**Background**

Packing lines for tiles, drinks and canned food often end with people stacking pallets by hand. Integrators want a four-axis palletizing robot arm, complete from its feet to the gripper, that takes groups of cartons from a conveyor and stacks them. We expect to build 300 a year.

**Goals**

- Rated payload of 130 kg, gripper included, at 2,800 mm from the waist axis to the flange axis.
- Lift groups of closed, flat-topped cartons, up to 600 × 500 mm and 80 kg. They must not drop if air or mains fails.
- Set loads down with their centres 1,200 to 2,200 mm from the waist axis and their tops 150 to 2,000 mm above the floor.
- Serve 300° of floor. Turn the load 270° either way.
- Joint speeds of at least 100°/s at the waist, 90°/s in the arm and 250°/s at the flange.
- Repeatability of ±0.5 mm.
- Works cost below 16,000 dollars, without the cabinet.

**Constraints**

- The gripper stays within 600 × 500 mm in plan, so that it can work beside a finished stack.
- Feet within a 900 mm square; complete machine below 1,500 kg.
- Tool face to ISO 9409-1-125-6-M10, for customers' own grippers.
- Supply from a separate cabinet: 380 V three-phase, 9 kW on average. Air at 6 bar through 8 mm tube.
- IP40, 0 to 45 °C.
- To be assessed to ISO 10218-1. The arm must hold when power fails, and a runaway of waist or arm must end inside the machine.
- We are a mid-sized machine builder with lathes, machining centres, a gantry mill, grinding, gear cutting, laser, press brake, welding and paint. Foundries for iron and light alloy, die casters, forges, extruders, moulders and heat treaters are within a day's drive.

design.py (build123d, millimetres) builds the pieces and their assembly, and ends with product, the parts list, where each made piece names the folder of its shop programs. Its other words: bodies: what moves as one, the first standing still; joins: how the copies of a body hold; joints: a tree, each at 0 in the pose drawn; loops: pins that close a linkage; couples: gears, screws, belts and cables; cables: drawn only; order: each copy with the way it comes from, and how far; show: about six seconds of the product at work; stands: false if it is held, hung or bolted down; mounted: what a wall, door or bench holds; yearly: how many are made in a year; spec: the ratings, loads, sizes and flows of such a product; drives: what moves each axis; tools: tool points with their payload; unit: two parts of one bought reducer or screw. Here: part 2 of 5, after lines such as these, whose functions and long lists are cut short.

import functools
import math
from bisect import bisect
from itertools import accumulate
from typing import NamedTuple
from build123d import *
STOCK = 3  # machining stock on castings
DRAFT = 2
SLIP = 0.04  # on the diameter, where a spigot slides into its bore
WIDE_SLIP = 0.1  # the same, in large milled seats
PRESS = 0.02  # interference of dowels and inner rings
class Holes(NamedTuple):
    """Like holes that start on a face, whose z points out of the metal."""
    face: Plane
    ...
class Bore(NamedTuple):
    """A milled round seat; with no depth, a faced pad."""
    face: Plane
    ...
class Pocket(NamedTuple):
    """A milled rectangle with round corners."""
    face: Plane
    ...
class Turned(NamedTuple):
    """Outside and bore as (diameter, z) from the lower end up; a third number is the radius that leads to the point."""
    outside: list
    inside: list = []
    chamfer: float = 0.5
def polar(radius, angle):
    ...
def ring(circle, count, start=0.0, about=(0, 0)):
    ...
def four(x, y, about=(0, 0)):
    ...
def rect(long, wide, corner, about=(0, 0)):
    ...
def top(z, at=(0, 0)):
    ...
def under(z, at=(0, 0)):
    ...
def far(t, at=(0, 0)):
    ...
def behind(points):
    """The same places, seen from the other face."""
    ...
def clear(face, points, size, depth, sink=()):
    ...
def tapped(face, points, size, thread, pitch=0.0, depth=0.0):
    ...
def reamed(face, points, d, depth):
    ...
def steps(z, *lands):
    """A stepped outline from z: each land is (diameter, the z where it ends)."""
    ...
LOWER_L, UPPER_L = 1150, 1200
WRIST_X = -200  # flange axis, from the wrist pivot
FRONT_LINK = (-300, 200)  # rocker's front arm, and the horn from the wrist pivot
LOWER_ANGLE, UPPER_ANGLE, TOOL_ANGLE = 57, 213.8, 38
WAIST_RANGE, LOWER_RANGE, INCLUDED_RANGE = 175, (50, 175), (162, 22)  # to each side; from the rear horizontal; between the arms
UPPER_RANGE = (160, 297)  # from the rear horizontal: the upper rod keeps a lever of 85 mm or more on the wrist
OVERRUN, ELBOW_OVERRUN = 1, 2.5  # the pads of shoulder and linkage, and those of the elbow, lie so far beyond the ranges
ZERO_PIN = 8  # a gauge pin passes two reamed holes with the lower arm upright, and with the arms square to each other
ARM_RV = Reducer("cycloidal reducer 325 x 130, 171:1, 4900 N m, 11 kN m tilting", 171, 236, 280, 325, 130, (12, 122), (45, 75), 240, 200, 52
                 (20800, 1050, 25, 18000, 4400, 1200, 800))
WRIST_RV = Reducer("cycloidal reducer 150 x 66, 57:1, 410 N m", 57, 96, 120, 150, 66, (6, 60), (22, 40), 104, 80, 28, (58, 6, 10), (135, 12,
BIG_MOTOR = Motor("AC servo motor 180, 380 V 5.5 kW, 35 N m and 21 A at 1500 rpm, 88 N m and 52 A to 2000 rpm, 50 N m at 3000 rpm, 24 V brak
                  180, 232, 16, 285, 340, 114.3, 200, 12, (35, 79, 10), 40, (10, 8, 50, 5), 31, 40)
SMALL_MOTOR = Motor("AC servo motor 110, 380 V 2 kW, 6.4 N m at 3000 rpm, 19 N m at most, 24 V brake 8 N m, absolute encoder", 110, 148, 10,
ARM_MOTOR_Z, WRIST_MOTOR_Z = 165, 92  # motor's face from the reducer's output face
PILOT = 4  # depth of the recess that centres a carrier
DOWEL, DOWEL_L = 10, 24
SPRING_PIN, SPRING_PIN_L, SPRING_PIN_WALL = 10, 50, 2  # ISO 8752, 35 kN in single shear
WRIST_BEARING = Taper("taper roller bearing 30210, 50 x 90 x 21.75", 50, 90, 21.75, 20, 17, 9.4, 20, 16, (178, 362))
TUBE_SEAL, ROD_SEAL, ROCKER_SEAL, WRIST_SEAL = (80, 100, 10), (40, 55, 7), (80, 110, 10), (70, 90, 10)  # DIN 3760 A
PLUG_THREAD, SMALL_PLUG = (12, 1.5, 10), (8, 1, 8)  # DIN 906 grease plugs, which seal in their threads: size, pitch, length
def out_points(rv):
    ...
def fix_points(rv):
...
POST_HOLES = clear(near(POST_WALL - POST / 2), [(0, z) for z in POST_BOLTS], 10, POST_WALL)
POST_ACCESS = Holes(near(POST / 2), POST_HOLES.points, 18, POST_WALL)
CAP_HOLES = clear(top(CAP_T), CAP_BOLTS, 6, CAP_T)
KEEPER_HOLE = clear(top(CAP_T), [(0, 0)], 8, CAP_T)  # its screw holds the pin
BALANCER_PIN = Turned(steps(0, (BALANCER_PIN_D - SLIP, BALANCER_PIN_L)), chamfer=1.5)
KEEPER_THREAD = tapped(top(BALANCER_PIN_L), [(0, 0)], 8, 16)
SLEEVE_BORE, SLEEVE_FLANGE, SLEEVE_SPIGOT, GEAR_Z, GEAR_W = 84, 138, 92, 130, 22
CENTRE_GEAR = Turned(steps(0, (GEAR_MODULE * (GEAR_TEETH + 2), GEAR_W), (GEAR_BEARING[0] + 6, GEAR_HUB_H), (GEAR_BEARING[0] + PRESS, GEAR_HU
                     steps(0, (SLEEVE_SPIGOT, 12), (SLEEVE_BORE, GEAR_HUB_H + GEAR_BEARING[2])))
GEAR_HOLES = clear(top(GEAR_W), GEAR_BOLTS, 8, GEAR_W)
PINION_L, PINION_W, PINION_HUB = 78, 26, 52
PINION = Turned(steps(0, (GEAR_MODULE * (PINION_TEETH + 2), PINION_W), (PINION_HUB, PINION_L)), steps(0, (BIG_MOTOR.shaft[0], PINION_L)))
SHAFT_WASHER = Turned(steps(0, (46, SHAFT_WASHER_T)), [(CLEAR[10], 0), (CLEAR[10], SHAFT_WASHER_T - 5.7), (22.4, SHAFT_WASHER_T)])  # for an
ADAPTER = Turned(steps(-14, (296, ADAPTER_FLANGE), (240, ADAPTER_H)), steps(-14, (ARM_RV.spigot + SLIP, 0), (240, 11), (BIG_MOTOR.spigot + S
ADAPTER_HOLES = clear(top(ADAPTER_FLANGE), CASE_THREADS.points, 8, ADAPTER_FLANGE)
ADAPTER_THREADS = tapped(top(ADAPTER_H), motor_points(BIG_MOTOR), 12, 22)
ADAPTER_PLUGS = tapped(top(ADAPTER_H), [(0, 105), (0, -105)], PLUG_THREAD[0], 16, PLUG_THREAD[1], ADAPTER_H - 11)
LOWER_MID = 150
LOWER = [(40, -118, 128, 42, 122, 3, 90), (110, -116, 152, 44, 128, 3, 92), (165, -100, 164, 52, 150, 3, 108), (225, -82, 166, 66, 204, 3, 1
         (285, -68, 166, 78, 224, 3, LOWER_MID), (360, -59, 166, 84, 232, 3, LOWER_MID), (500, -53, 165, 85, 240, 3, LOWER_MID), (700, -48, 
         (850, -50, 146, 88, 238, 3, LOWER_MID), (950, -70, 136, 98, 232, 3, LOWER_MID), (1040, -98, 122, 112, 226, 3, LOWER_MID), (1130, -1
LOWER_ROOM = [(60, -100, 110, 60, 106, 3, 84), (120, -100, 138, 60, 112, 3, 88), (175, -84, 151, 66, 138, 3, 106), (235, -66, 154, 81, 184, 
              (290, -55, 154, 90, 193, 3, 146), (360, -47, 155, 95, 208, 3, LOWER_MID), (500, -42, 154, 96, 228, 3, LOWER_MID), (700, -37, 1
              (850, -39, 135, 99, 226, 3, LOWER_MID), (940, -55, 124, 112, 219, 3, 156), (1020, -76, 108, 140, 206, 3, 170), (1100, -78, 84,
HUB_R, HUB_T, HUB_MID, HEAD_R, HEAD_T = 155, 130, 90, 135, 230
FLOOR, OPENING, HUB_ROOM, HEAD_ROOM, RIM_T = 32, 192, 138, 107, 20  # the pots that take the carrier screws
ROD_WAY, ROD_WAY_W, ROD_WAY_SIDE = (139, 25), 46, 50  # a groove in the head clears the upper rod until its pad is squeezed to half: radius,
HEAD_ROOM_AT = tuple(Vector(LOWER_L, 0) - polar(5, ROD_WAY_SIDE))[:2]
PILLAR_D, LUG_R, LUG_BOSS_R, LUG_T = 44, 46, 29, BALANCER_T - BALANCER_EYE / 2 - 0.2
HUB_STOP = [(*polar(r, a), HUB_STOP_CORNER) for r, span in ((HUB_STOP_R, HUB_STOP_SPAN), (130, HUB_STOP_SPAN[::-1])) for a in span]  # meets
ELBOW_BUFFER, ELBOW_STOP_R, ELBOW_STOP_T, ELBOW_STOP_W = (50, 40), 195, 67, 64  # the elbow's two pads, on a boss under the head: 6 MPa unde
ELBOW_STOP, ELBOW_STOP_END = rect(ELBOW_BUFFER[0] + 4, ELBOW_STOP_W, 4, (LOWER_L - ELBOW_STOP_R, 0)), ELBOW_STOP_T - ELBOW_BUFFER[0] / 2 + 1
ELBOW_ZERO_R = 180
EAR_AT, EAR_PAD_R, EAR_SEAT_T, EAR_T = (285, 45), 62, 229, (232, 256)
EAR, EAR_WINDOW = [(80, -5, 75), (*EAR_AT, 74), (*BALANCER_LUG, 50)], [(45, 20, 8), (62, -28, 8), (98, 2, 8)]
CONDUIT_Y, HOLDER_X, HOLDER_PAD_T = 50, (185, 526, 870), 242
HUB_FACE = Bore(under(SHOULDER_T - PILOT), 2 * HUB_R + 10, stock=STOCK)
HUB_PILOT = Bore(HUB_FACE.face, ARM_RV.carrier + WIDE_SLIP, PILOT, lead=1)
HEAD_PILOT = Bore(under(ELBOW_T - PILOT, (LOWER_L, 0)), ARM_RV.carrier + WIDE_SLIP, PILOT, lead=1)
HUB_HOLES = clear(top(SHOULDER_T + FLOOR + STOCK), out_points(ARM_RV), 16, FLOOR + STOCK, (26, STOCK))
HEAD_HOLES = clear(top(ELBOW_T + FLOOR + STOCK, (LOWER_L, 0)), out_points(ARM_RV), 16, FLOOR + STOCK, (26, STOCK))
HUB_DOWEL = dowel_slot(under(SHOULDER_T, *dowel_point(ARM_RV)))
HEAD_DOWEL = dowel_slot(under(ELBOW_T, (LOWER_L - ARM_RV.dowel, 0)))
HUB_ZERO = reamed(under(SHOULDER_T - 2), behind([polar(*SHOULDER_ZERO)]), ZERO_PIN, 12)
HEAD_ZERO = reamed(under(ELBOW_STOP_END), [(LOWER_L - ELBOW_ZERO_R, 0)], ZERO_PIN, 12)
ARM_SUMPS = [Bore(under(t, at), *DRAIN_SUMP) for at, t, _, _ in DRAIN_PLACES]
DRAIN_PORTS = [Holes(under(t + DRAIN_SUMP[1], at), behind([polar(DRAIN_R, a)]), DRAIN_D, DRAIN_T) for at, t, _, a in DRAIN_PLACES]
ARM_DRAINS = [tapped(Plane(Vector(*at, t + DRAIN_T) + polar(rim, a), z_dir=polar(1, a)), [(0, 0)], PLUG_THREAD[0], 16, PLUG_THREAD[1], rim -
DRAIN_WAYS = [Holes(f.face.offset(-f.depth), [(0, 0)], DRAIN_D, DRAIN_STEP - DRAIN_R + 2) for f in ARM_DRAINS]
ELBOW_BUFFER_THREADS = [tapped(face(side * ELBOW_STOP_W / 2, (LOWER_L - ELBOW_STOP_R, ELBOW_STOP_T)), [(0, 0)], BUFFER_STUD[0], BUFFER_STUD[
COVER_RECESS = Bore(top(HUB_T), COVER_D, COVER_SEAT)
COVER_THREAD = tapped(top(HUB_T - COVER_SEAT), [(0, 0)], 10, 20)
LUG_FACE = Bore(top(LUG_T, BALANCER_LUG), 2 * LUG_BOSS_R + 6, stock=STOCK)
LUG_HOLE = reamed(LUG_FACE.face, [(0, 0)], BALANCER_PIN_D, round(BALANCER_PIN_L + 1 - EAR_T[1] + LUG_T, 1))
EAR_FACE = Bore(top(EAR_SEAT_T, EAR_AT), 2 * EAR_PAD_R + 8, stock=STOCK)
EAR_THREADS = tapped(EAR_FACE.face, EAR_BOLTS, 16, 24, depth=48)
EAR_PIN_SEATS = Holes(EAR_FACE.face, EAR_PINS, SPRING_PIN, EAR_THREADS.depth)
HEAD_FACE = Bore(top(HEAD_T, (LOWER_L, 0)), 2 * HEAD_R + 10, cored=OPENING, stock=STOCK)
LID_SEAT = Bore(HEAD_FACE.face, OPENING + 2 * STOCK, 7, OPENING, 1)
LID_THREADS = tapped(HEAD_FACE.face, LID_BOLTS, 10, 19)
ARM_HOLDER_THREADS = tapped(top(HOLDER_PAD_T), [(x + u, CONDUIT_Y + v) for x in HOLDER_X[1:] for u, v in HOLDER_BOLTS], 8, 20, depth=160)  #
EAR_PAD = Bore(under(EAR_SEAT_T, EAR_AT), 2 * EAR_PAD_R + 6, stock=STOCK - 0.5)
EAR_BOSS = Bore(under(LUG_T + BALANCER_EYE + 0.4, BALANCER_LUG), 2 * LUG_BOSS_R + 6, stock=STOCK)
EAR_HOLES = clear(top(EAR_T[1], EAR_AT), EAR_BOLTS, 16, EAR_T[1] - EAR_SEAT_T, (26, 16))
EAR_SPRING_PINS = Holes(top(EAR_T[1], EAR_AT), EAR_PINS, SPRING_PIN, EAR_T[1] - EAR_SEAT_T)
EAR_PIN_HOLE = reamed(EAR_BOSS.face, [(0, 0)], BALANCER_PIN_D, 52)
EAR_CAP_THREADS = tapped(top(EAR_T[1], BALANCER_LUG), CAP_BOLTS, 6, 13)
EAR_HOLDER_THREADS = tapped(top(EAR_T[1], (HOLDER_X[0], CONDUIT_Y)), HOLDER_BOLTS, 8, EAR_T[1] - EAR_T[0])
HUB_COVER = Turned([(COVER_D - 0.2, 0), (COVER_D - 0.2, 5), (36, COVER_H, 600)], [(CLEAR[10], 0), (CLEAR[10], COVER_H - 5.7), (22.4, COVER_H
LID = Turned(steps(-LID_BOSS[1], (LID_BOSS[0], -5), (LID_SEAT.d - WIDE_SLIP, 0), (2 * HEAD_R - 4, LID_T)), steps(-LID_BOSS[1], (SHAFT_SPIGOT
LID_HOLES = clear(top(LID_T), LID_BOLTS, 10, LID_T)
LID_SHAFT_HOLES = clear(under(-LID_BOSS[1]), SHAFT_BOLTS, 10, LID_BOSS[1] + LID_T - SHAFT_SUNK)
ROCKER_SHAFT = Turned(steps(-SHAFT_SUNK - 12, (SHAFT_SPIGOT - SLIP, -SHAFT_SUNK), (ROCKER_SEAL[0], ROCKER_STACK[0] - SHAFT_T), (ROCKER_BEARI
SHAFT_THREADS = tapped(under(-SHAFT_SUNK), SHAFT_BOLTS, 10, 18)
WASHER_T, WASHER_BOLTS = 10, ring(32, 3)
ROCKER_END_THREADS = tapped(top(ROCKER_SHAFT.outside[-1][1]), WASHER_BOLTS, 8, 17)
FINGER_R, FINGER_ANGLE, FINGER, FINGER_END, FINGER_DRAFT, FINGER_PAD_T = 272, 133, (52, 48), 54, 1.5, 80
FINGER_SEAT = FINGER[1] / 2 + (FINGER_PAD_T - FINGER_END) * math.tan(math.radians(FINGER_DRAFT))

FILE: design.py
UPPER_WALL, UPPER_ROOM_X, UPPER_END_R, UPPER_END_T = 11, (125, 1128), 66, 62
ROOT_R, ROOT_LUG, ROOT_LUG_T, ROOT_FLOOR = 166, [(0, 150, 34), (0, 176, 18)], 18, -23
ROOT_T = (ELBOW_T - ARM_MOTOR_Z, ELBOW_T - ARM_RV.rim[1])
DOG_FACE, DOG_T = ELBOW_STOP_W / 2 + ELBOW_BUFFER[1], (-24, 90)  # two dogs meet the elbow's pads, one on the beam and one on a tail behind the root
DOG = [(173, DOG_FACE + 2, 4), (218, DOG_FACE + 2, 4), (200, 132, 4), (155, 132, 4)]
DOG_FRAMES = {side: Rot(0, 0, end + side * ELBOW_OVERRUN) for side, end in zip((1, -1), INCLUDED_RANGE)}
LINK_DOG_FACE, LINK_DOG_T, TAIL_T = FINGER_SEAT + ELBOW_BUFFER[1] + 0.5, (-20, 91), (-45, 29)  # two more, farther out, meet the linkage's pads
LINK_DOG = rect(54, 58, 6, (FINGER_R + 1, LINK_DOG_FACE + 27))
LINK_DOG_FRAMES = {side: Rot(0, 0, FINGER_ANGLE - end + side * OVERRUN) for side, end in zip((1, -1), UPPER_RANGE)}
TAIL = [(95, -105, 10), (240, -16, 14), (FINGER_R + 24, LINK_DOG_FACE + 2, 12), (FINGER_R + 24, LINK_DOG_FACE + 52, 12), (130, 85, 10)]
TAIL_POCKET, TAIL_FLOOR = [(181, -24, 10), (231, -2, 10), (282, 70, 10), (282, 98, 10), (166, 76, 10), (0, 0, -170)], -9
DOG_BED = [(110, -5), (210, -5), (290, 16), (330, 20), (430, 70), (110, 70)]  # along the beam and toward its near side: the wall under its two dogs is 40 thick
# Two safety sensors watch a vane. In the last 30 degrees at either end of the upper arm's range only one sees it, and the drives' safe speed monitor holds the arm to a ramp that falls
# to 20 degrees a second: from the full speed of shoulder and elbow together the brakes need 29. Half a degree beyond the range neither sees it, and the drives stop
VANE_R, VANE_CORNER, SENSOR_R, SENSOR_ANGLES, SENSOR_PLAY = 84, 6, 75, (180, 210), 0.5
VANE_SPAN = [angle - end + side * (SENSOR_PLAY - math.degrees(VANE_CORNER / SENSOR_R)) for side, angle, end in zip((1, -1), SENSOR_ANGLES, UPPER_RANGE)]
VANE = [(UPPER_L + x, y, r) for x, y, r in ((*polar(VANE_R - VANE_CORNER, VANE_SPAN[1]), VANE_CORNER), (0, 0, VANE_R), (*polar(VANE_R - VANE_CORNER, VANE_SPAN[0]), VANE_CORNER), (0, 0, VANE_CORNER))]
HATCH_T, HATCH_PLATE = -63, 5  # two core windows on the far side
ROOT_HATCH, ROOT_HATCH_AT = (176, 116), (330, -18)
END_HATCH, END_HATCH_AT = (190, 72), (970, -14)
HATCH_LAND = 19
WRIST_SEAT, WRIST_SHOULDER = 33.75, 78
ROOT_FACE = Bore(top(ROOT_T[1]), 2 * ROOT_R + 6, cored=ARM_RV.spigot - 2 * STOCK, stock=STOCK)
ROOT_SEAT = Bore(ROOT_FACE.face, ARM_RV.spigot + WIDE_SLIP, 49, ROOT_FACE.cored, 1.5)
ROOT_THREADS = tapped(ROOT_FACE.face, fix_points(ARM_RV), 12, 38)
ROOT_PIN_SEATS = Holes(ROOT_FACE.face, CASE_PINS, SPRING_PIN, SPRING_PIN_L + 2 - ARM_RV.rim[1] + ARM_RV.rim[0])
ROOT_BACK = Bore(under(ROOT_T[0]), 2 * ROOT_R + 6, cored=108, stock=STOCK)
ROOT_MOTOR_SEAT = Bore(ROOT_BACK.face, BIG_MOTOR.spigot + SLIP, ROOT_FLOOR - ROOT_T[0] + 1, 108, 1)
ROOT_MOTOR_THREADS = tapped(ROOT_BACK.face, motor_points(BIG_MOTOR), 12, 22)
ROOT_PLUGS = tapped(ROOT_BACK.face, [(0, 118), (0, -118)], PLUG_THREAD[0], 16, PLUG_THREAD[1], ROOT_FLOOR - ROOT_T[0])
END_FACES = [Bore(face(side * UPPER_END_T, (UPPER_L, 0)), 2 * r + 6, cored=WRIST_SHOULDER - 2 * STOCK, stock=STOCK) for face, side, r in ((under, -1, VANE_R), (top, 1, UPPER_END_R))]
END_SEATS = [Bore(f.face, WRIST_BEARING.outer, WRIST_SEAT, f.cored, 1) for f in END_FACES]
END_WAIST = Bore(top(UPPER_END_T - WRIST_SEAT, (UPPER_L, 0)), WRIST_SHOULDER, 2 * (UPPER_END_T - WRIST_SEAT) + 1, WRIST_SHOULDER - 2 * STOCK)
HATCH_FACES = [Pocket(under(HATCH_T, at), size[0] + 12, size[1] + 12, 12, stock=STOCK) for size, at in ((ROOT_HATCH, ROOT_HATCH_AT), (END_HATCH, END_HATCH_AT))]
HATCH_BOLTS = [four(size[0] / 2 - 10, size[1] / 2 - 10) for size in (ROOT_HATCH, END_HATCH)]
HATCH_THREADS = [tapped(f.face, points, 5, 11) for f, points in zip(HATCH_FACES, HATCH_BOLTS)]
HATCH_HOLES = [clear(top(HATCH_PLATE), points, 5, HATCH_PLATE) for points in HATCH_BOLTS]
UPPER_VENTS = Holes(top(UPPER_END_T), [(0, ELBOW_ZERO_R), (560, -28), (850, -24)], 7, 2 * UPPER_END_T)  # drains, and for the machine's table
SCREEN_L, SCREEN_SUNK = 5, 2  # the screens in the beam's drains, and how deep they sit
ROOT_ZERO = reamed(top(ROOT_LUG_T), UPPER_VENTS.points[:1], ZERO_PIN, 2 * ROOT_LUG_T)
ARM_FITTING = Plane((-28, 0, HATCH_PLATE), x_dir=polar(1, -150), z_dir=(0, 0, 1))
HARNESS_WINDOW = [(ARM_FITTING.origin.X, ARM_FITTING.origin.Y, HARNESS_HOLE / 2)]
ARM_FITTING_THREADS = tapped(ARM_FITTING, FITTING_BOLTS, 5, HATCH_PLATE)
ROOT_GLANDS = [tapped(top(HATCH_PLATE), [(50, y)], size, HATCH_PLATE, 1.5) for y, size in ((20, 25), (-20, 20))]  # the elbow motor's power and signal
END_WAYS = {"wrist power": (-60, 25, 23), "wrist signal": (-25, 20, 17), "air": (5, 16, 0), "valves": (32, 16, 12), "sensor": (59, 16, 12)}  # each line's place on the end hatch, its socket's thread, its plug
END_SOCKETS = {name: tapped(top(HATCH_PLATE), [(x, 0)], size, HATCH_PLATE, 1.5 if plug else AIR_THREAD.pitch) for name, (x, size, plug) in END_WAYS.items()}
SOCKET_COLLAR, SOCKET_BACK = 6, 14

# ---- Wrist, from its pivot
CUP_R, CUP_WALL, CUP_Y, CUP_FLOOR, CUP_BACK, FORK_IN = 96, 13, -70, 30, -82, 66
WRIST_RIM = (22, 409)  # centre of the hollow sweep from the horn to the pivot
WRIST = [(-310, CUP_Y + 7, 10), (-100, CUP_Y + 17, 20), (0, 0, 58), (*WRIST_RIM, -350), (-305, 160, 12)]
FORK_R, FORK_T, FORK_BORE, FORK_STOCK = 53, 98, WRIST_SEAL[0], STOCK - 1.5
HORN = [(*FRONT_LINK, 30), (-252, 118, 14), (-72, 27, -20), (0, 0, FORK_R - 1), (*WRIST_RIM, -346)]  # it runs along the rim into the fork's boss
HORN_T, HORN_BOSS_T = (68, FORK_T + FORK_STOCK), 58
HORN_ROOT_R = 70  # behind the horn, the cup's wall flares and its rim rises into it
HORN_FLARE, HORN_RISE = (WRIST_X - CUP_R - HORN_ROOT_R + 1, 0), Plane((-272, 234, 0), z_dir=(*polar(1, -25), 0))  # the axes of these two curves
WRIST_WINDOW = [(-170, 0, 7), (-103, 0, 7), (-170, 58, 7)]
PLUG_NOTCH = rect(56, 200, 14, (WRIST_X, 142))  # for the motor's plugs; the far cheek has it in place of a window
CUP_FACE = Plane((WRIST_X, CUP_Y, 0), x_dir=(1, 0, 0), z_dir=(0, -1, 0))
CUP_BOTTOM = Bore(CUP_FACE, 2 * CUP_R + 4, cored=144, stock=STOCK)
CUP_SEAT = Bore(CUP_FACE, 150, CUP_FLOOR + 1, 144, 1)
CUP_BOLTS = ring(170, 8, 22.5)
CUP_THREADS = tapped(CUP_FACE, CUP_BOLTS, 8, 22)
SENSOR_L, SENSOR_TIP = 60, UPPER_END_T + 2.5 - CUP_R  # M12 x 1; its tip, from the cheek's outside, stands 2.5 off the vane
SENSOR_THREAD = tapped(under(-CUP_R), behind([polar(SENSOR_R, a) for a in SENSOR_ANGLES]), 12, CUP_WALL, 1)
HOSE_CLAMP, HOSE_WAYS = (34, 26, 16), {"air": -10, "valves": 10}
WRIST_CLAMP_THREAD = tapped(under(-CUP_R, (-128, -26)), [(0, 0)], 6, CUP_WALL)
LEAD_CLAMP, LEAD_CLAMP_BOLTS = (26, 38, 78), [(0, 12), (0, -12)]  # it takes the pull of the five loops that cross the wrist's pivot
LEAD_WAYS = {"valves": 10, "air": 22, "sensor": 36, "wrist signal": 50, "wrist power": 67}  # their heights in it
LEAD_CLAMP_THREADS = tapped(under(-CUP_R, (-128, 68)), LEAD_CLAMP_BOLTS, 6, CUP_WALL)
CUP_DRAINS = Holes(CUP_FACE.offset(STOCK), [(108, 48), (108, -48)], 8, CUP_FLOOR + STOCK)
FORK_HOLES = Holes(top(FORK_T), [(-80, -28), (-80, 40), (-205, 15)], 7, 2 * FORK_T)  # for hose ties and the machine's table
FORK_FACES = [Bore(f, 2 * FORK_R + 6, cored=FORK_BORE - 2 * STOCK, stock=FORK_STOCK) for f in (under(-FORK_T), top(FORK_T))]
FORK_SEATS = [Bore(f.face, FORK_BORE, FORK_T - FORK_IN + 1, f.cored, 1) for f in FORK_FACES]
FORK_BOLTS, WRIST_SHAFT_HEAD = ring(88, 6), 10
FORK_THREADS = tapped(top(FORK_T), FORK_BOLTS, 6, 14)
HORN_SEAT = pin_seat(top(UPPER_ROD_T - EYE_W / 2 - EYE_GAP, FRONT_LINK))
WRIST_STACK = UPPER_END_T - WRIST_SEAT + WRIST_BEARING.width  # backs of the inner rings
WRIST_SPACER = bearing_spacer(WRIST_BEARING, 60, 2 * (UPPER_END_T - WRIST_SEAT), WRIST_SHOULDER, 10)
WRIST_JOURNAL = WRIST_BEARING.bore - SLIP / 2  # g6: the load stands still on the inner rings, so the shaft slides in by hand
WRIST_SHAFT = Turned(steps(-FORK_T, (WRIST_JOURNAL, WRIST_STACK), (FORK_BORE - SLIP, FORK_T), (104, FORK_T + WRIST_SHAFT_HEAD)), chamfer=1)
WRIST_SHAFT_HOLES = clear(top(FORK_T + WRIST_SHAFT_HEAD), FORK_BOLTS, 6, WRIST_SHAFT_HEAD, (11, 5))
CENTRE_HOLE = (4.6, 4)  # 60 degrees, for turning and grinding between centres
WRIST_END_THREADS = tapped(under(-FORK_T), WASHER_BOLTS, 8, 17)
SLEEVE_L = FORK_T + 1 - WRIST_STACK
WRIST_SLEEVE = Turned(steps(0, (FORK_BORE - SLIP, SLEEVE_L)), steps(0, (WRIST_JOURNAL + SLIP, SLEEVE_L)), 1)
WRIST_ADAPTER_D, WRIST_ADAPTER_T, WRIST_MOTOR_UP = 188, 14, 14  # its flange, and the motor's face above the cup's underside
WRIST_RV_Z = WRIST_MOTOR_UP - WRIST_MOTOR_Z
WRIST_ADAPTER_Z = WRIST_RV_Z + WRIST_RV.rim[1]
WRIST_ADAPTER = Turned(steps(WRIST_ADAPTER_Z, (WRIST_RV.flange, -WRIST_ADAPTER_T), (WRIST_ADAPTER_D, 0), (CUP_SEAT.d - WIDE_SLIP, WRIST_MOTOR_UP)),
                       steps(WRIST_ADAPTER_Z, (WRIST_RV.spigot + SLIP, -8), (SMALL_MOTOR.spigot + SLIP, WRIST_MOTOR_UP)), 1)
WRIST_ADAPTER_HOLES = clear(under(-WRIST_ADAPTER_T), CUP_BOLTS, 8, WRIST_ADAPTER_T)
ADAPTER_WASHER = (8.4, 16, 1.6)  # ISO 7089 M8
WRIST_CASE_THREADS = tapped(under(WRIST_ADAPTER_Z), fix_points(WRIST_RV), 6, 14)
WRIST_MOTOR_THREADS = tapped(top(WRIST_MOTOR_UP), motor_points(SMALL_MOTOR), 8, 13, depth=16)
WRIST_FILL = tapped(far(-WRIST_ADAPTER_D / 2, (0, -WRIST_ADAPTER_T / 2)), [(0, 0)], SMALL_PLUG[0], 11, SMALL_PLUG[1], 48)
FLANGE_T, FLANGE_PILOT, FLANGE_BOLTS, FLANGE_DOWEL = 24, (80, 8), ring(125, 6, 30), [(62.5, 0)]  # ISO 9409-1-125-6-M10, with its rim of 160
FLANGE_NOTCHES = [Bore(top(PILOT, p), 22, FLANGE_T + PILOT + 1) for p in ring(170, 8, 22.5 - TOOL_ANGLE)]  # in the drawn pose they let the adapter's screws and their key pass
TOOL_FLANGE = Turned(steps(-FLANGE_T, (160, PILOT)), steps(-FLANGE_T, (FLANGE_PILOT[0], FLANGE_PILOT[1] - FLANGE_T), (0, 0), (WRIST_RV.carrier + SLIP, PILOT)), 1)
FLANGE_HOLES = clear(under(FLANGE_PILOT[1] - FLANGE_T), out_points(WRIST_RV), 10, FLANGE_T - FLANGE_PILOT[1], (17.5, 10))
WRIST_DRAIN = tapped(FLANGE_HOLES.face, [(0, 0)], SMALL_PLUG[0], FLANGE_HOLES.depth, SMALL_PLUG[1])
FLANGE_THREADS = tapped(under(-FLANGE_T), FLANGE_BOLTS, 10, 19)
FLANGE_DOWEL_HOLE = reamed(under(-FLANGE_T), FLANGE_DOWEL, DOWEL - PRESS, DOWEL_L / 2 + 1)
FLANGE_CARRIER_DOWEL = dowel_slot(under(FLANGE_PILOT[1] - FLANGE_T, *dowel_point(WRIST_RV)), FLANGE_HOLES.depth + 1)
# A two-pin gauge enters these holes, one above the other, at the flange's zero
ADAPTER_ZERO = reamed(Plane.YZ.offset(WRIST_ADAPTER_D / 2), [(0, -WRIST_ADAPTER_T / 2)], 6, 10)
FLANGE_ZERO = reamed(Plane.YZ.offset(TOOL_FLANGE.outside[0][0] / 2), [(0, -5)], 6, 10)

# ---- Gripper, from the tool flange's face downward
MOUNT, MOUNT_T, MOUNT_CORNER, MOUNT_SPIGOT = (250, 205), 25, 15, 5
BEAM_L, BEAM_W, BEAM_H, BEAM_Y, BEAM_WALL, BEAM_LAND, BEAM_SLOT = 410, 45, 90, 80, 6, 12, (10, 5, 10)  # slot: width, depth, height of its middle
BEAM_CAP_T, BEAM_CAP_PLUG = 4, 12
MANIFOLD, MANIFOLD_T, MANIFOLD_CORNER, LID_PLATE_T = (500, 420), 34, 12, 6
CUP_PITCH, CUP_COLUMNS, CUP_ROWS = 80, 6, 5
SUCKER_D, SUCKER_H, SUCKER_HOLDER = 74, 64, (40, 30)
PORT = (13.16, 1.337, 9.5)  # G1/4: size, pitch, length
CHANNEL_W, CHANNEL_DEPTH = 44, 21
CUP_POINTS = [((i - (CUP_COLUMNS - 1) / 2) * CUP_PITCH, (j - (CUP_ROWS - 1) / 2) * CUP_PITCH) for i in range(CUP_COLUMNS) for j in range(CUP_ROWS)]
SUCTION_AT, SUCTION_D = (CUP_POINTS[0][0], 0), 24
MOUNT_BOLTS, BEAM_BOLTS = four(100, BEAM_Y), four(CUP_PITCH, BEAM_Y) + four(2 * CUP_PITCH, BEAM_Y)
LID_PLATE_BOLTS = [(x, y) for x in (-236, -118, 0, 118, 236) for y in (-196, 196)] + four(236, 65)
EJECTOR, EJECTOR_AT, EJECTOR_BOLTS, SILENCER_L = (130, 56, 62), (-165, 0), [(5, 18), (5, -18)], 26
MOUNT_FACE = Bore(top(0), 340, stock=MOUNT_SPIGOT, boss=FLANGE_PILOT[0] - SLIP)
MOUNT_HOLES = clear(under(-MOUNT_T), FLANGE_BOLTS, 10, MOUNT_T, (17.5, 11))
MOUNT_BEAM_HOLES = clear(top(0), MOUNT_BOLTS, 8, MOUNT_T)  # the gripper is built on the bench, and hangs on these four screws from above
BRACKET, BRACKET_T, BRACKET_BOLTS = rect(40, 70, 5, (0, -24)), 6, [(-10, 0), (10, 0)]  # it holds the hoses level with the wrist's smooth land
MOUNT_BRACKET_THREADS = tapped(far(-MOUNT[1] / 2, (40, -MOUNT_T / 2)), BRACKET_BOLTS, 6, 13)
BRACKET_HOLES, BRACKET_THREAD = clear(top(BRACKET_T), BRACKET_BOLTS, 6, BRACKET_T), tapped(top(BRACKET_T), [(0, -44)], 6, BRACKET_T)
MOUNT_DRAIN = Holes(under(-MOUNT_T), [(0, 0)], 10, MOUNT_T + MOUNT_SPIGOT)  # the way to the wrist's drain plug
MOUNT_DOWEL = dowel_slot(top(0, *FLANGE_DOWEL))
BEAM_TOP_THREADS = tapped(top(BEAM_H / 2), [(x, 0) for x, y in MOUNT_BOLTS if y > 0], 8, BEAM_LAND)
BEAM_THREADS = tapped(under(-BEAM_H / 2), [(x, 0) for x, y in BEAM_BOLTS if y > 0], 8, BEAM_LAND)
CHANNELS = [Pocket(top(MANIFOLD_T, (x, 0)), CHANNEL_W, (CUP_ROWS - 1) * CUP_PITCH + CHANNEL_W, 12, CHANNEL_DEPTH) for x, _ in CUP_POINTS[::CUP_ROWS]]
CHANNELS += [Pocket(top(MANIFOLD_T, (0, 1.5 * CUP_PITCH)), (CUP_COLUMNS - 1) * CUP_PITCH, CHANNEL_W, 12, CHANNEL_DEPTH)]
CUP_PORTS = tapped(top(MANIFOLD_T - CHANNEL_DEPTH), CUP_POINTS, PORT[0], MANIFOLD_T - CHANNEL_DEPTH, PORT[1])
MANIFOLD_HOLES = clear(top(MANIFOLD_T), BEAM_BOLTS, 8, MANIFOLD_T)
MANIFOLD_THREADS = tapped(top(MANIFOLD_T), LID_PLATE_BOLTS, 6, 15)
EJECTOR_THREADS = tapped(top(LID_PLATE_T, EJECTOR_AT), EJECTOR_BOLTS, 5, LID_PLATE_T)
EXHAUST = Plane((-EJECTOR[0] / 2, 0, EJECTOR[2] / 2), x_dir=(0, 0, 1), z_dir=(-1, 0, 0))
EJECTOR_HOLES = clear(top(EJECTOR[2]), EJECTOR_BOLTS, 5, EJECTOR[2], (10, EJECTOR[2] - 11))
EJECTOR_AIR, EJECTOR_VALVE, EJECTOR_PORT_H, EJECTOR_RING = (24, -13), (24, 13), 12, 30  # its two inlets on top, and the ring under its vacuum port
COIL_AT, COIL_Y, COILS = (-128, -146), (-60, -114), {"air": (28, 6), "valves": (16, 9)}  # beside the wrist: radius, turns

# ---- Holes of the bought fittings
HOLDER_HOLES = clear(top(HOLDER[2]), HOLDER_BOLTS, 8, HOLDER[2])
FITTING_HOLES = clear(top(FITTING[1]), FITTING_BOLTS, 5, FITTING[1])
INLET_HOLES = [clear(top(4), bolts, 4, 4) for bolts in INLET_BOLTS]
BATTERY_HOLES = clear(top(3), BATTERY_BOLTS, 4, 3)
HOSE_CLAMP_HOLE = clear(top(HOSE_CLAMP[2]), [(0, 0)], 6, HOSE_CLAMP[2])
LEAD_CLAMP_HOLES = clear(top(LEAD_CLAMP[2]), LEAD_CLAMP_BOLTS, 6, LEAD_CLAMP[2])
TRAY_CLAMP_HOLES = clear(top(TRAY_CLAMP[2]), TRAY_CLAMP_BOLTS, 6, TRAY_CLAMP[2])
BIG_GLAND, SMALL_GLAND = (25, 8, 29, 27, 17), (20, 7, 24, 24, 13)  # thread, its length, spanner, height, cable


# ---- Shapes that the pieces share

def belt(corners, inset=0.0, z=0.0):
    """The outline round corners (x, y, radius), listed against the clock; a hollow corner has a negative radius."""
    rounds = [(Vector(x, y, z), r - inset) for x, y, r in corners]
    if len(rounds) == 1:
        return Wire.make_circle(rounds[0][1], Plane(rounds[0][0]))
    runs = []
    for (a, ra), (b, rb) in zip(rounds, rounds[1:] + rounds[:1]):
        way, sine = (b - a).normalized(), max(-1, min(1, round((ra - rb) / (b - a).length, 9)))
        out = way * sine + Vector(way.Y, -way.X) * math.sqrt(1 - sine * sine)
        runs.append((a + out * ra, b + out * rb, out))
    edges = []
    for (_, start, out), (end, onward, _) in zip(runs[-1:] + runs[:-1], runs):
        edges.append(Edge.make_tangent_arc(start, Vector(-out.Y, out.X), end))
        if (onward - end).length > 0.001:
            edges.append(Edge.make_line(end, onward))
    return Wire(edges)


def sided(corners, side):
    """The corners as they are, or mirrored across x."""
    return [(x, side * y, r) for x, y, r in corners][::side]


def prism(corners, z0, z1, inset=0.0):
    return Solid.extrude(Face(belt(corners, inset, z0)), Vector(0, 0, z1 - z0))


def slab(corners, z0, z1, mid, edge=3.0, draft=DRAFT):
    """A cast wall from z0 to z1: widest at mid, drafted from there, its free edges rounded."""
    solid = Solid.make_loft([belt(corners, abs(z - mid) * math.tan(math.radians(draft)), z) for z in sorted({z0, mid, z1})], ruled=True)
    rims = [e for e in solid.edges() if any(abs((e @ 0).Z - z) + abs((e @ 1).Z - z) < 1e-4 for z in {z0, z1} - {mid})]
    return solid.fillet(edge, rims) if edge else solid


def drum(at, radius, z0, z1, mid, edge=3.0, draft=DRAFT):
    return slab([(*at, radius)], z0, z1, mid, edge, draft)


def rod(d, z0, z1, at=(0, 0)):
    return Solid.make_cylinder(d / 2, z1 - z0, top(z0, at))


def spun(points):
    """A solid of revolution about z through (diameter, z)."""
    return Solid.revolve(Face(Wire.make_polygon([(d / 2, 0, z) for d, z in points])), 360, Axis.Z)


def centre_hole(z):
    """In an end that looks down from z."""
    return spun([(0, z), (CENTRE_HOLE[0], z), (0, z + CENTRE_HOLE[1])])


def cutters(feature):
    """What the machine takes away for a feature."""
    f = feature
    if isinstance(f, Pocket):
        return [f.face * prism(rect(f.long, f.wide, f.corner), -f.depth, f.stock + 0.2)]
    if isinstance(f, Bore):
        mouth = [(f.d, -f.lead), (f.d + 2 * f.lead, 0), (f.d + 2 * f.lead, 0.2)] if f.lead else [(f.d, f.stock + 0.2)]
        return [f.face * spun([(f.boss, -f.depth), (f.d, -f.depth), *mouth, (f.boss, mouth[-1][1])])]
    outline = [(0, -f.depth - 0.3 * f.d), (f.d, -f.depth)]
    if f.tap:
        outline = [*outline, (f.d, -f.thread), (f.tap, -f.thread)] if f.depth > f.thread else [outline[0], (f.tap, -f.thread)]
    if f.sink:
        outline += [(f.d, -f.sink[1]), (f.sink[0], -f.sink[1])]
    hole = spun([*outline, (outline[-1][0], 0.2), (0, 0.2)])
    return [f.face.location * Pos(*p) * hole for p in f.points]


def machine(*features):
    """Cuts the features from the part that is being built."""
    for feature in features:
        add(cutters(feature), mode=Mode.SUBTRACT)


def blend(builder, radius):
    """Fillets the edges where the last feature meets the part."""
    fillet(builder.edges(Select.NEW), radius)


def lathe_outline(piece):
    """The half section against the clock as (diameter, z, radius), with every outside corner chamfered."""
    low, high = piece.outside[0][1], piece.outside[-1][1]
    inside = list(piece.inside) or [(0, low), (0, high)]
    if inside[-1][1] < high:
        inside += [(0, inside[-1][1]), (0, high)]
    points = [(*p, 0)[:3] for p in [*piece.outside, *inside[::-1]]]
    out = []
    for k, (d, z, arc) in enumerate(points):
        here = Vector(d / 2, z)
        before, after = (Vector(points[i % len(points)][0] / 2, points[i % len(points)][1]) for i in (k - 1, k + 1))
        a, b = here - before, after - here
        if d and a.cross(b).Z > 0 and abs(a.dot(b)) < 1e-6 and min(a.length, b.length) > 0.2:
            size = min(piece.chamfer, 0.4 * a.length, 0.4 * b.length)
            out += [(2 * p.X, p.Y, 0) for p in (here - a.normalized() * size, here + b.normalized() * size)]
        else:
            out.append((d, z, arc))
    return out


def lathe_section(piece):
    points = lathe_outline(piece)
    edges = []
    for (d0, z0, _), (d1, z1, arc) in zip(points[-1:] + points[:-1], points):
        a, b = Vector(d0 / 2, 0, z0), Vector(d1 / 2, 0, z1)
        rise = arc - math.sqrt(arc ** 2 - (b - a).length ** 2 / 4) if arc else 0
        edges.append(Edge.make_three_point_arc(a, (a + b) / 2 + (b - a).normalized().cross(Vector(0, -rise, 0)), b) if arc else Edge.make_line(a, b))
    return Face(Wire(edges))


def turned(piece, *holes):
    with BuildPart() as part:
        revolve(lathe_section(piece), Axis.Z)
        machine(*holes)
    return part.part


def plate(corners, thickness, *holes, windows=()):
    with BuildPart() as part:
        extrude(Face(belt(corners), [belt(w) for w in windows]), thickness, dir=(0, 0, 1))
        machine(*holes)
    return part.part

def gear_outline(teeth, z=0.0):
    """Involute teeth of 20 degrees, the first on +x."""
    pitch = GEAR_MODULE * teeth / 2
    base, tip, root = pitch * math.cos(math.radians(20)), pitch + GEAR_MODULE, pitch - 1.25 * GEAR_MODULE

    def involute(r):
        return math.degrees(math.tan(a := math.acos(min(1, base / r))) - a)

    def flank(r, k, side):
        return Vector(*polar(r, 360 * k / teeth + side * (90 / teeth - math.degrees(BACKLASH / 2 / pitch) + involute(pitch) - involute(r))), z)

    edges, start = [], max(base, root)
    for k in range(teeth):
        for side in (-1, 1):
            edges.append(Edge.make_three_point_arc(*(flank(r, k, side) for r in (start, pitch, tip))))
            if start > root:
                edges.append(Edge.make_line(flank(root, k, side), flank(start, k, side)))
        edges.append(Edge.make_three_point_arc(flank(tip, k, -1), Vector(*polar(tip, 360 * k / teeth), z), flank(tip, k, 1)))
        edges.append(Edge.make_line(flank(root, k, 1), flank(root, k + 1, -1)))
    return Wire(edges)


def tooth_gaps(teeth, width):
    blank = Wire.make_circle(GEAR_MODULE * (teeth + 4) / 2, top(-1))
    return Solid.extrude(Face(blank, [gear_outline(teeth, -1)]), Vector(0, 0, width + 2))


def keyway(motor, z0, z1):
    """The hub's keyway for that motor's key, on +x."""
    return Solid.make_box(keyway_top(motor), motor.key[0], z1 - z0, top(z0, (0, -motor.key[0] / 2)))


def keyway_top(motor):
    return motor.shaft[0] / 2 + motor.key[1] - motor.key[3] + 0.3


def section(x, y0, y1, z0, z1, n, mid, slope):
    """The outline across X at x: y0 to y1 wide at height mid, z0 to z1 high. n: 2 an ellipse, 6 nearly square. Both halves lean in from mid by slope, the draft."""
    y, half, edges = (y0 + y1) / 2, (y1 - y0) / 2, []
    for high in (z1 - mid, z0 - mid):
        lean = min(slope * abs(high), 0.6 * half)
        turns = [k * math.pi / 400 for k in range(401)]
        rise = [abs(math.sin(t)) ** (2 / n) if 0 < k < 400 else 0 for k, t in enumerate(turns)]
        fine = [Vector(x, y + (half - lean * r) * math.copysign(abs(math.cos(t)) ** (2 / n), math.cos(t)), mid + high * r) for t, r in zip(turns, rise)]
        run = [0, *accumulate((b - a).length for a, b in zip(fine, fine[1:]))]
        spots = [(bisect(run, s := run[-1] * k / 12) - 1, s) for k in range(1, 12)]
        points = [fine[0], *(fine[i] + (fine[i + 1] - fine[i]) * ((s - run[i]) / (run[i + 1] - run[i])) for i, s in spots), fine[-1]]
        ways = [Vector(0, -lean, way * high).normalized() * (run[-1] / 12) for way in (1, -1)]
        edges.append(Edge.make_spline(points, ways, parameters=list(range(13)), scale=False))
    return Wire(edges)


def row_at(rows, x):
    """The row at x, on curves that pass through the given rows and never overshoot them."""
    rates = [[(v - u) / (b[0] - a[0]) for u, v in zip(a, b)] for a, b in zip(rows, rows[1:])]
    slopes = [rates[0], *([2 * p * q / (p + q) if p * q > 0 else 0 for p, q in zip(a, b)] for a, b in zip(rates, rates[1:])), rates[-1]]
    k = min(max(bisect([r[0] for r in rows], x) - 1, 0), len(rates) - 1)
    h = rows[k + 1][0] - rows[k][0]
    t = (x - rows[k][0]) / h
    return [(1 + 2 * t) * (1 - t) ** 2 * a + t * (1 - t) ** 2 * h * p + t * t * (3 - 2 * t) * b + t * t * (t - 1) * h * q for a, b, p, q in zip(rows[k], rows[k + 1], slopes[k], slopes[k + 1])]


def body(rows, wall=0.0, span=None, count=30):
    """A smooth solid along X through the rows; with wall, the room inside it."""
    x0, x1 = span or (rows[0][0], rows[-1][0])
    laid = [row_at(rows, x0 + (x1 - x0) * k / (count - 1)) for k in range(count)]
    return Solid.make_loft([section(x, y0 + wall, y1 - wall, z0 + wall, z1 - wall, n, mid, math.tan(math.radians(DRAFT + 1))) for x, y0, y1, z0, z1, n, mid in laid])


# ---- Pedestal

def square_tube(size, wall, corner, length, at=Plane.XY):
    with BuildPart() as tube:
        with BuildSketch(at):
            RectangleRounded(size, size, corner)
            RectangleRounded(size - 2 * wall, size - 2 * wall, corner - wall, mode=Mode.SUBTRACT)
        extrude(amount=length)
    return tube.part


def make_leg():
    return square_tube(LEG, LEG_WALL, LEG_CORNER, LEG_L)


def make_rail():
    with BuildPart() as rail:
        add(square_tube(RAIL, RAIL_WALL, RAIL_CORNER, RAIL_L, Plane.YZ.offset(-RAIL_L / 2)))
        machine(RAIL_VENT)
    return rail.part


def make_foot():
    return plate(rect(FOOT, FOOT, 10), FOOT_T, FOOT_HOLES)


def make_gusset():
    return plate(GUSSET, GUSSET_T)


def make_top_plate():
    return plate(rect(PEDESTAL_W, PEDESTAL_W, LEG_CORNER), TOP_BLANK, TOP_CLAMPS, *TOP_SEATS, TOP_THREADS, TOP_DOWEL_HOLES, CLIP_HOLES, PEDESTAL_COVER_THREADS, windows=[[(0, 0, TOP_HOLE / 2)]])


def make_pedestal_gasket():
    return plate(PEDESTAL_COVER, GASKET_T, PEDESTAL_COVER_HOLES, windows=[[(0, 0, TOP_HOLE / 2)]])


def make_pedestal_cover():
    return plate(PEDESTAL_COVER, PEDESTAL_COVER_T, PEDESTAL_COVER_HOLES)


# ---- Base

def stop_boss():
    return slab(STOP_BOSS, STOP_BOSS_Z, STOP_Z, STOP_BOSS_Z, 2)


def base_notch():
    """The room that the connector box takes."""
    with BuildPart() as notch:
        add(Solid.make_box(80, BOX_W + 10, 300, top(-20, (TUNNEL_X, -BOX_W / 2 - 5))))
        add(stop_boss(), mode=Mode.SUBTRACT)
    return notch.part


@functools.cache
def base_skin():
    with BuildPart() as skin:
        with BuildSketch(Plane.XZ):
            with BuildLine():
                FilletPolyline((CONE_R + 18, BASE_T - 2), (CONE_R, BASE_T + 1), (NECK_R + 3, NECK_Z), (NECK_R, STOP_Z), radius=30)
                Polyline((NECK_R, STOP_Z), (0, STOP_Z), (0, BASE_T - 2), (CONE_R + 18, BASE_T - 2))
            make_face()
        revolve(axis=Axis.Z)
        add(slab(rect(BASE_W, BASE_W, BASE_CORNER), RELIEF, BASE_T, RELIEF, 5))
        blend(skin, 20)
        pad = (BASE_W - RELIEF_W) / 2 - 2
        add([slab(rect(pad, pad, BASE_CORNER - 2, p), -STOCK, RELIEF, RELIEF, 0) for p in four((RELIEF_W + pad) / 2, (RELIEF_W + pad) / 2)])
        add(slab(rect(220, TUNNEL_W + 10, 20, (TUNNEL_X - 80, 0)), RELIEF + 2, TUNNEL_H, RELIEF + 2, 10, 1.5))
        blend(skin, 8)
        split(bisect_by=top(BASE_H), keep=Keep.BOTTOM)
        add(stop_boss())
    return skin.part


@functools.cache
def base_rooms():
    """The room under the deck, the tunnel to the box, and the well round the reducer."""
    inner, deck = NECK_R - BASE_WALL, DECK_Z - STOCK
    with BuildPart() as rooms:
        add(prism(rect(160, TUNNEL_W - 2 * BASE_WALL - 4, 12, (TUNNEL_X - TUNNEL_END - 80, 0)), -20, TUNNEL_H - BASE_WALL - 3))
        add(rod(2 * NECK_R + 4, deck - 12, BASE_H), mode=Mode.SUBTRACT)
        add(spun([(0, -20), (2 * (CONE_R - SKIRT_WALL), -20), (2 * (CONE_R - SKIRT_WALL), 26), (2 * inner - 6, deck), (TUBE_BORE_SEAT.cored, deck),
                  (TUBE_BORE_SEAT.cored, WAIST_Z + PILOT), (2 * inner, WAIST_Z + PILOT), (2 * inner, BASE_H + 30), (0, BASE_H + 30)]))
        add([prism([(*polar(r, a), TRAY_RIB_W / 2) for r in (TRAY_BOLT_R, CONE_R)], RELIEF, deck) for a in TRAY_RIBS], mode=Mode.SUBTRACT)
        add(Plane.YZ * prism(WINDOW, TUNNEL_X - TUNNEL_END - 5, TUNNEL_X + 5))
        add(base_notch())
    return rooms.part


def make_base():
    with BuildPart() as base:
        add(base_skin())
        add(base_rooms(), mode=Mode.SUBTRACT)
        machine(*BASE_PADS, BASE_DOWEL_SLOT, DECK_FACE, WAIST_PILOT, WAIST_SUMP, TUBE_BORE_SEAT, TUBE_MOUTH, STOP_SEAT)
        machine(BASE_CLAMPS, BASE_EYES, BASE_HOLES, BASE_DOWEL_HOLE, DECK_HOLES, DECK_DOWEL, TUBE_THREADS, WAIST_DRAIN, STOP_KNOCK_OUT, TRAY_THREADS, ZERO_THREADS, BOX_THREADS, BASE_EARTH)
    return base.part


def box_outline():
    return rect(BOX_W, BOX_Z[1] - BOX_Z[0], 20, (0, sum(BOX_Z) / 2))


def box_notch(wall=0.0):
    """The room for the stop pin's boss, or the outside of its wall."""
    return prism(STOP_BOSS, STOP_BOSS_Z - STOP_BOSS_GAP - wall, BOX_Z[1] + 20, -STOP_BOSS_GAP - wall)


@functools.cache
def box_skin():
    with BuildPart() as skin:
        add(Plane.YZ * slab(box_outline(), TUNNEL_X, BOX_X + 40, TUNNEL_X, 0, 1.5))
        split(bisect_by=BOX_FACE, keep=Keep.BOTTOM)
        add(box_notch(), mode=Mode.SUBTRACT)
    return skin.part


@functools.cache
def box_room():
    with BuildPart() as room:
        add(Plane.YZ * slab([(x, y, r - BOX_WALL) for x, y, r in box_outline()], TUNNEL_X + BOX_FLANGE, BOX_X + 40, TUNNEL_X + BOX_FLANGE, 0, 1.5))
        split(bisect_by=BOX_FACE.offset(-BOX_FLANGE - 6), keep=Keep.BOTTOM)
        add(BOX_FACE * prism(PANEL_WINDOW, -BOX_FLANGE - 8, 0))
        add(Plane.YZ * prism(WINDOW, TUNNEL_X - 20, TUNNEL_X + BOX_FLANGE + 1))
        add([box_notch(BOX_WALL - 1), *(BOX_EARTH.face * rod(EARTH_BOSS[0], -BOX_EARTH.depth, 0, p) for p in EARTH_AT)], mode=Mode.SUBTRACT)
    return room.part


def make_connector_box():
    with BuildPart() as box:
        add(box_skin())
        add(box_room(), mode=Mode.SUBTRACT)
        machine(BOX_HOLES, BOX_EARTH, PANEL_THREADS)
    return box.part


def make_panel_gasket():
    return plate(PANEL, GASKET_T, PANEL_HOLES, windows=[PANEL_WINDOW])


def make_connector_plate():
    holes = (PANEL_HOLES, INLET_THREADS, BUTTON_THREADS, AIR_THREAD, STANDOFF_HOLES, BATTERY_COVER_THREADS, EARTH_THREAD)
    return plate(PANEL, PANEL_T, *holes, windows=PANEL_CUTS)


def make_battery_cover():
    return plate(BATTERY_COVER, PANEL_T, BATTERY_COVER_HOLES, BATTERY_THREADS)


def make_battery_gasket():
    return plate(BATTERY_COVER, GASKET_T, BATTERY_COVER_HOLES, windows=[rect(*BATTERY_WINDOW)])


def make_brake_board():
    return plate(rect(*BOARD, BOARD_CORNER), BOARD_T, BOARD_HOLES)


def make_cable_tray():
    return plate([(0, 0, TRAY_R)], TRAY_T, TRAY_HOLES, TRAY_CLAMP_THREADS)


def make_stop_pin():
    with BuildPart() as pin:
        revolve(lathe_section(STOP_PIN), Axis.Z)
        add(centre_hole(-STOP_SEAT_L), mode=Mode.SUBTRACT)
    return pin.part


def make_zero_block():
    long, wide, high = ZERO_BLOCK
    with BuildPart() as block:
        add(prism(rect(long, wide, 5), 0, high))
        with BuildSketch(Plane.YZ.offset(-long)):  # the tick that the waist is zeroed by
            Polygon((0, high - ZERO_TICK), (2 * ZERO_TICK, high + ZERO_TICK), (-2 * ZERO_TICK, high + ZERO_TICK), align=None)
        extrude(amount=2 * long, mode=Mode.SUBTRACT)
        machine(ZERO_HOLES)
    return block.part


def make_cable_tube():
    floor, low, high = TUBE_GROOVE
    with BuildPart() as tube:
        revolve(lathe_section(CABLE_TUBE), Axis.Z)
        add(spun([(floor, low), (TUBE_D, low), (TUBE_D, high), (floor, high)]), mode=Mode.SUBTRACT)
        machine(TUBE_HOLES)
    return tube.part


# ---- Turret

def pin_core(seat):
    """The cast dimple that a pin's bore is milled from."""
    return seat[0].face * slab([(0, 0, PIN_CORE / 2)], 6 - PIN_SEAT, STOCK + 1, STOCK + 1, 3, 5)


@functools.cache
def turret_disc():
    """All that lies under the deck."""
    with BuildPart() as disc:
        add(slab([(0, 0, DISC_R + 2), (NOSE_X, 0, NOSE_R + 2)], DISC_STEP, DECK_H[0], DECK_H[0], 3, 1.5))
        add(slab([(0, 0, DISC_R - 5), (NOSE_X, 0, NOSE_R - 5)], -STOCK, DISC_STEP, DISC_STEP, 0, 1.5))
        add(slab(STOP_DOG, *STOP_DOG_Z, STOP_DOG_Z[0], 0, 0.5))
        add(slab(NOSE_POCKET, -STOCK - 1, DECK_H[0] + 8, -STOCK - 1, 0, 3), mode=Mode.SUBTRACT)
    return disc.part


@functools.cache
def turret_rooms():
    """The gear room, with the ways for the cable tube and the pinion."""
    with BuildPart() as rooms:
        add(drum((0, 0), WAIST_SEAT.cored / 2, -30, GEAR_ROOM_H, -30, 8, 0))
        add(rod(TUBE_WAY, 0, MOTOR_PAD_Z + 10))
        add(rod(MOTOR_SEAT.cored, 36, MOTOR_PAD_Z + 10, MOTOR_AT))
    return rooms.part


@functools.cache
def turret_casting():
    fork = (BALANCER_T - BALANCER_EYE / 2 - 2, BALANCER_T + BALANCER_EYE / 2 + 2)
    with BuildPart() as casting:
        add(turret_disc())
        add(slab(DECK, *DECK_H, DECK_H[0], 6))
        add(slab(rect(BIG_MOTOR.frame + 4, BIG_MOTOR.frame + 4, 26, MOTOR_AT), DECK_H[1] - 8, MOTOR_PAD_Z + STOCK, DECK_H[1] - 8, 1))
        blend(casting, 5)
        with Locations(Plane.XZ):
            add(slab(CHEEK, *CHEEK_T, 0, 3))
            blend(casting, 8)
            add(drum(PIVOT, BARREL_R, *BARREL_T, 0, 5, 1))
            add([frame * slab(sided(BUFFER_LUGS[side], side), *BUFFER_LUG_T, 0, 2, 0) for side, frame in BUFFER_FRAMES.items()])
            add(slab(TOWER, *TOWER_T, sum(TOWER_T) / 2, 6))
            blend(casting, 12)
            add(drum(ANCHOR, STEM_R + 2, TOWER_T[1] - 5, -ANCHOR_SEAT[0].face.origin.Y + STOCK, TOWER_T[1] - 5, 1))
            blend(casting, 8)
            add(Pos(*ANCHOR) * Rot(0, 0, LOWER_RANGE[0] - 7) * prism(rect(160, 40, 5, (0, TOWER_FLAT + 20)), TOWER_T[0] - 5, TOWER_T[1] + 30), mode=Mode.SUBTRACT)
            add(drum(BALANCER_AT, LUG_BOSS_R, TOWER_T[1] - 5, fork[0], TOWER_T[1] - 5))
            blend(casting, 8)
            add(slab(SIDE_CHEEK, *SIDE_CHEEK_T, SIDE_CHEEK_T[0] + 8, 4))
            blend(casting, 5)
            add(drum(BALANCER_AT, LUG_BOSS_R, fork[1], SIDE_CHEEK_T[0] + 5, SIDE_CHEEK_T[0] + 5))
            blend(casting, 8)
            add(slab([(POST_X, POST_Z + z, 21) for z in POST_BOLTS], SIDE_CHEEK_T[1] - 10, POST_T, SIDE_CHEEK_T[1] - 10))
            blend(casting, 8)
            add(slab(rect(HOLDER[0] + 2, HOLDER[1] + 2, 9, TURRET_HOLDER_AT), SIDE_CHEEK_T[1] - 10, TURRET_HOLDER_T, SIDE_CHEEK_T[1] - 10, 1, 1))
            add(rod(2 * BARREL_ROOM, BARREL_T[0] - 10, SHOULDER_T - ARM_RV.rim[0] - STOCK, PIVOT), mode=Mode.SUBTRACT)
            blend(casting, 5)
            add(rod(SHOULDER_FACE.cored, BARREL_T[0], BARREL_T[1] + 5, PIVOT), mode=Mode.SUBTRACT)
            add(rod(HARNESS_HOLE, TOWER_T[0] - 5, SIDE_CHEEK_T[1] + 5, HARNESS_AT), mode=Mode.SUBTRACT)
            blend(casting, 3)
        add([turret_rooms(), pin_core(ANCHOR_SEAT)], mode=Mode.SUBTRACT)
    return casting.part


def make_turret():
    with BuildPart() as turret:
        add(turret_casting())
        machine(TURRET_FACE, CREST, WAIST_SEAT, MOTOR_FACE, MOTOR_SEAT, GEAR_SEAT, GEAR_RELIEF, SEAL_SEAT, SHOULDER_FACE, SHOULDER_SEAT, *ANCHOR_SEAT)
        machine(WAIST_THREADS, MOTOR_THREADS, SHOULDER_THREADS, *BUFFER_THREADS, BARREL_CLAMPS, BARREL_ZERO, TOWER_HOLES, DECK_CLAMPS, WAIST_PLUGS)
        machine(TURRET_PIN_HOLE, TURRET_CAP_THREADS, POST_THREADS, FITTING_THREADS, TURRET_HOLDER_THREADS, CLAMP_THREADS, ZERO_MARK)
    return turret.part


def make_harness_plate():
    return plate(CLAMP, CLAMP_T, CLAMP_HOLES, windows=[CLAMP_WINDOW])


def make_centre_gear():
    with BuildPart() as gear:
        revolve(lathe_section(CENTRE_GEAR), Axis.Z)
        add(tooth_gaps(GEAR_TEETH, GEAR_W), mode=Mode.SUBTRACT)
        machine(GEAR_HOLES)
    return gear.part


def make_waist_pinion():
    with BuildPart() as pinion:
        revolve(lathe_section(PINION), Axis.Z)
        add([tooth_gaps(PINION_TEETH, PINION_W), keyway(BIG_MOTOR, 0, PINION_L)], mode=Mode.SUBTRACT)
    return pinion.part


def make_shaft_washer():
    return turned(SHAFT_WASHER)


def make_motor_adapter():
    return turned(ADAPTER, ADAPTER_HOLES, ADAPTER_THREADS, ADAPTER_PLUGS)


def make_post():
    with BuildPart() as post:
        add(square_tube(POST, POST_WALL, POST_CORNER, POST_L))
        machine(POST_ACCESS, POST_HOLES)
    return post.part


def make_balancer_pin():
    return turned(BALANCER_PIN, KEEPER_THREAD)


def make_pin_cap():
    return plate([(0, 0, CAP_D / 2)], CAP_T, CAP_HOLES, KEEPER_HOLE)


# ---- Lower arm

def lower_head():
    """The head's drum, with the groove for the upper rod."""
    (radius, off), low, high = ROD_WAY, UPPER_ROD_T - ROD_WAY_W / 2, UPPER_ROD_T + ROD_WAY_W / 2
    with BuildPart() as head:
        add(drum((LOWER_L, 0), HEAD_R + 2, ELBOW_T - PILOT, HEAD_T + STOCK, LOWER_MID + 0.5, 4))
        with Locations(Vector(LOWER_L, 0) - polar(off, ROD_WAY_SIDE)):
            add(spun([(2 * radius, low), (2 * radius + 60, low - 10), (2 * radius + 60, high + 10), (2 * radius, high)]), mode=Mode.SUBTRACT)
    return head.part

@functools.cache
def lower_skin():
    with BuildPart() as skin:
        add(body(LOWER))
        add(drum((0, 0), HUB_R, SHOULDER_T - PILOT - STOCK, HUB_T, HUB_MID - 3, 10))
        add(lower_head())
        add(slab(ELBOW_STOP, ELBOW_STOP_END, LOWER_MID - 25, LOWER_MID - 25, 2, 0))
        blend(skin, 5)
        add(drum(BALANCER_LUG, LUG_R, 76, HUB_T - 5, HUB_MID + 5, 8))
        blend(skin, 5)
        add(slab(HUB_STOP, SHOULDER_T - 2, HUB_MID - 4, HUB_MID - 4, 4))
        add(drum(BALANCER_LUG, LUG_BOSS_R, HUB_T - 15, LUG_T + STOCK, HUB_T - 15, 1))
        add(drum(EAR_AT, EAR_PAD_R + 2, 190, EAR_SEAT_T + STOCK, 190, 1))
        add([slab(rect(HOLDER[0] + 8, HOLDER[1] + 8, 10, (x, CONDUIT_Y)), HOLDER_PAD_T - 16, HOLDER_PAD_T, HOLDER_PAD_T - 16, 2, 5) for x in HOLDER_X[1:]])
    return skin.part


@functools.cache
def lower_room():
    """One core from the hub's mouth to the head's."""
    with BuildPart() as room:
        add(body(LOWER_ROOM))
        for x, at, radius, floor, mouth in ((0, (0, 0), HUB_ROOM, SHOULDER_T, HUB_T), (LOWER_L, HEAD_ROOM_AT, HEAD_ROOM, ELBOW_T, HEAD_T)):
            add(drum(at, radius, floor + FLOOR + STOCK, mouth - RIM_T, floor + FLOOR + 20, 8, 1))
            add(rod(OPENING, mouth - RIM_T - 5, mouth + 30, (x, 0)))
        add(drum((0, 0), PILLAR_D / 2, SHOULDER_T, HUB_T, SHOULDER_T, 1), mode=Mode.SUBTRACT)
        add(drum(BALANCER_LUG, LUG_BOSS_R + 2, 78, HUB_T, HUB_T, 8), mode=Mode.SUBTRACT)
    return room.part


def make_lower_arm():
    with BuildPart() as arm:
        add(lower_skin())
        add(lower_room(), mode=Mode.SUBTRACT)
        machine(HUB_FACE, HUB_PILOT, HEAD_PILOT, *ARM_SUMPS, COVER_RECESS, LUG_FACE, EAR_FACE, HEAD_FACE, LID_SEAT)
        machine(HUB_HOLES, HEAD_HOLES, HUB_DOWEL, HEAD_DOWEL, COVER_THREAD, LUG_HOLE, EAR_THREADS, EAR_PIN_SEATS, LID_THREADS, ARM_HOLDER_THREADS)
        machine(*ELBOW_BUFFER_THREADS, HUB_ZERO, HEAD_ZERO, *DRAIN_PORTS, *ARM_DRAINS, *DRAIN_WAYS)
    return arm.part


@functools.cache
def ear_casting():
    with BuildPart() as casting:
        add(slab(EAR, *EAR_T, EAR_T[0], 10, 4))
        add(slab(EAR_WINDOW, EAR_T[0], EAR_T[1] + 1, EAR_T[1] + 1, 0, 4), mode=Mode.SUBTRACT)
        blend(casting, 3)
        add(drum(EAR_AT, EAR_PAD_R, EAR_SEAT_T - EAR_PAD.stock, EAR_T[0], EAR_T[0], 0))
        add(drum(BALANCER_LUG, LUG_BOSS_R, EAR_BOSS.face.origin.Z - STOCK, EAR_T[0], EAR_T[0], 1))
    return casting.part


def make_balancer_ear():
    with BuildPart() as ear:
        add(ear_casting())
        machine(EAR_PAD, EAR_BOSS, EAR_HOLES, EAR_SPRING_PINS, EAR_PIN_HOLE, EAR_CAP_THREADS, EAR_HOLDER_THREADS)
    return ear.part


def make_hub_cover():
    return turned(HUB_COVER)


def make_head_lid():
    return turned(LID, LID_HOLES, LID_SHAFT_HOLES)


# ---- Rocker and rods

def make_rocker_shaft():
    return turned(ROCKER_SHAFT, SHAFT_THREADS, ROCKER_END_THREADS)
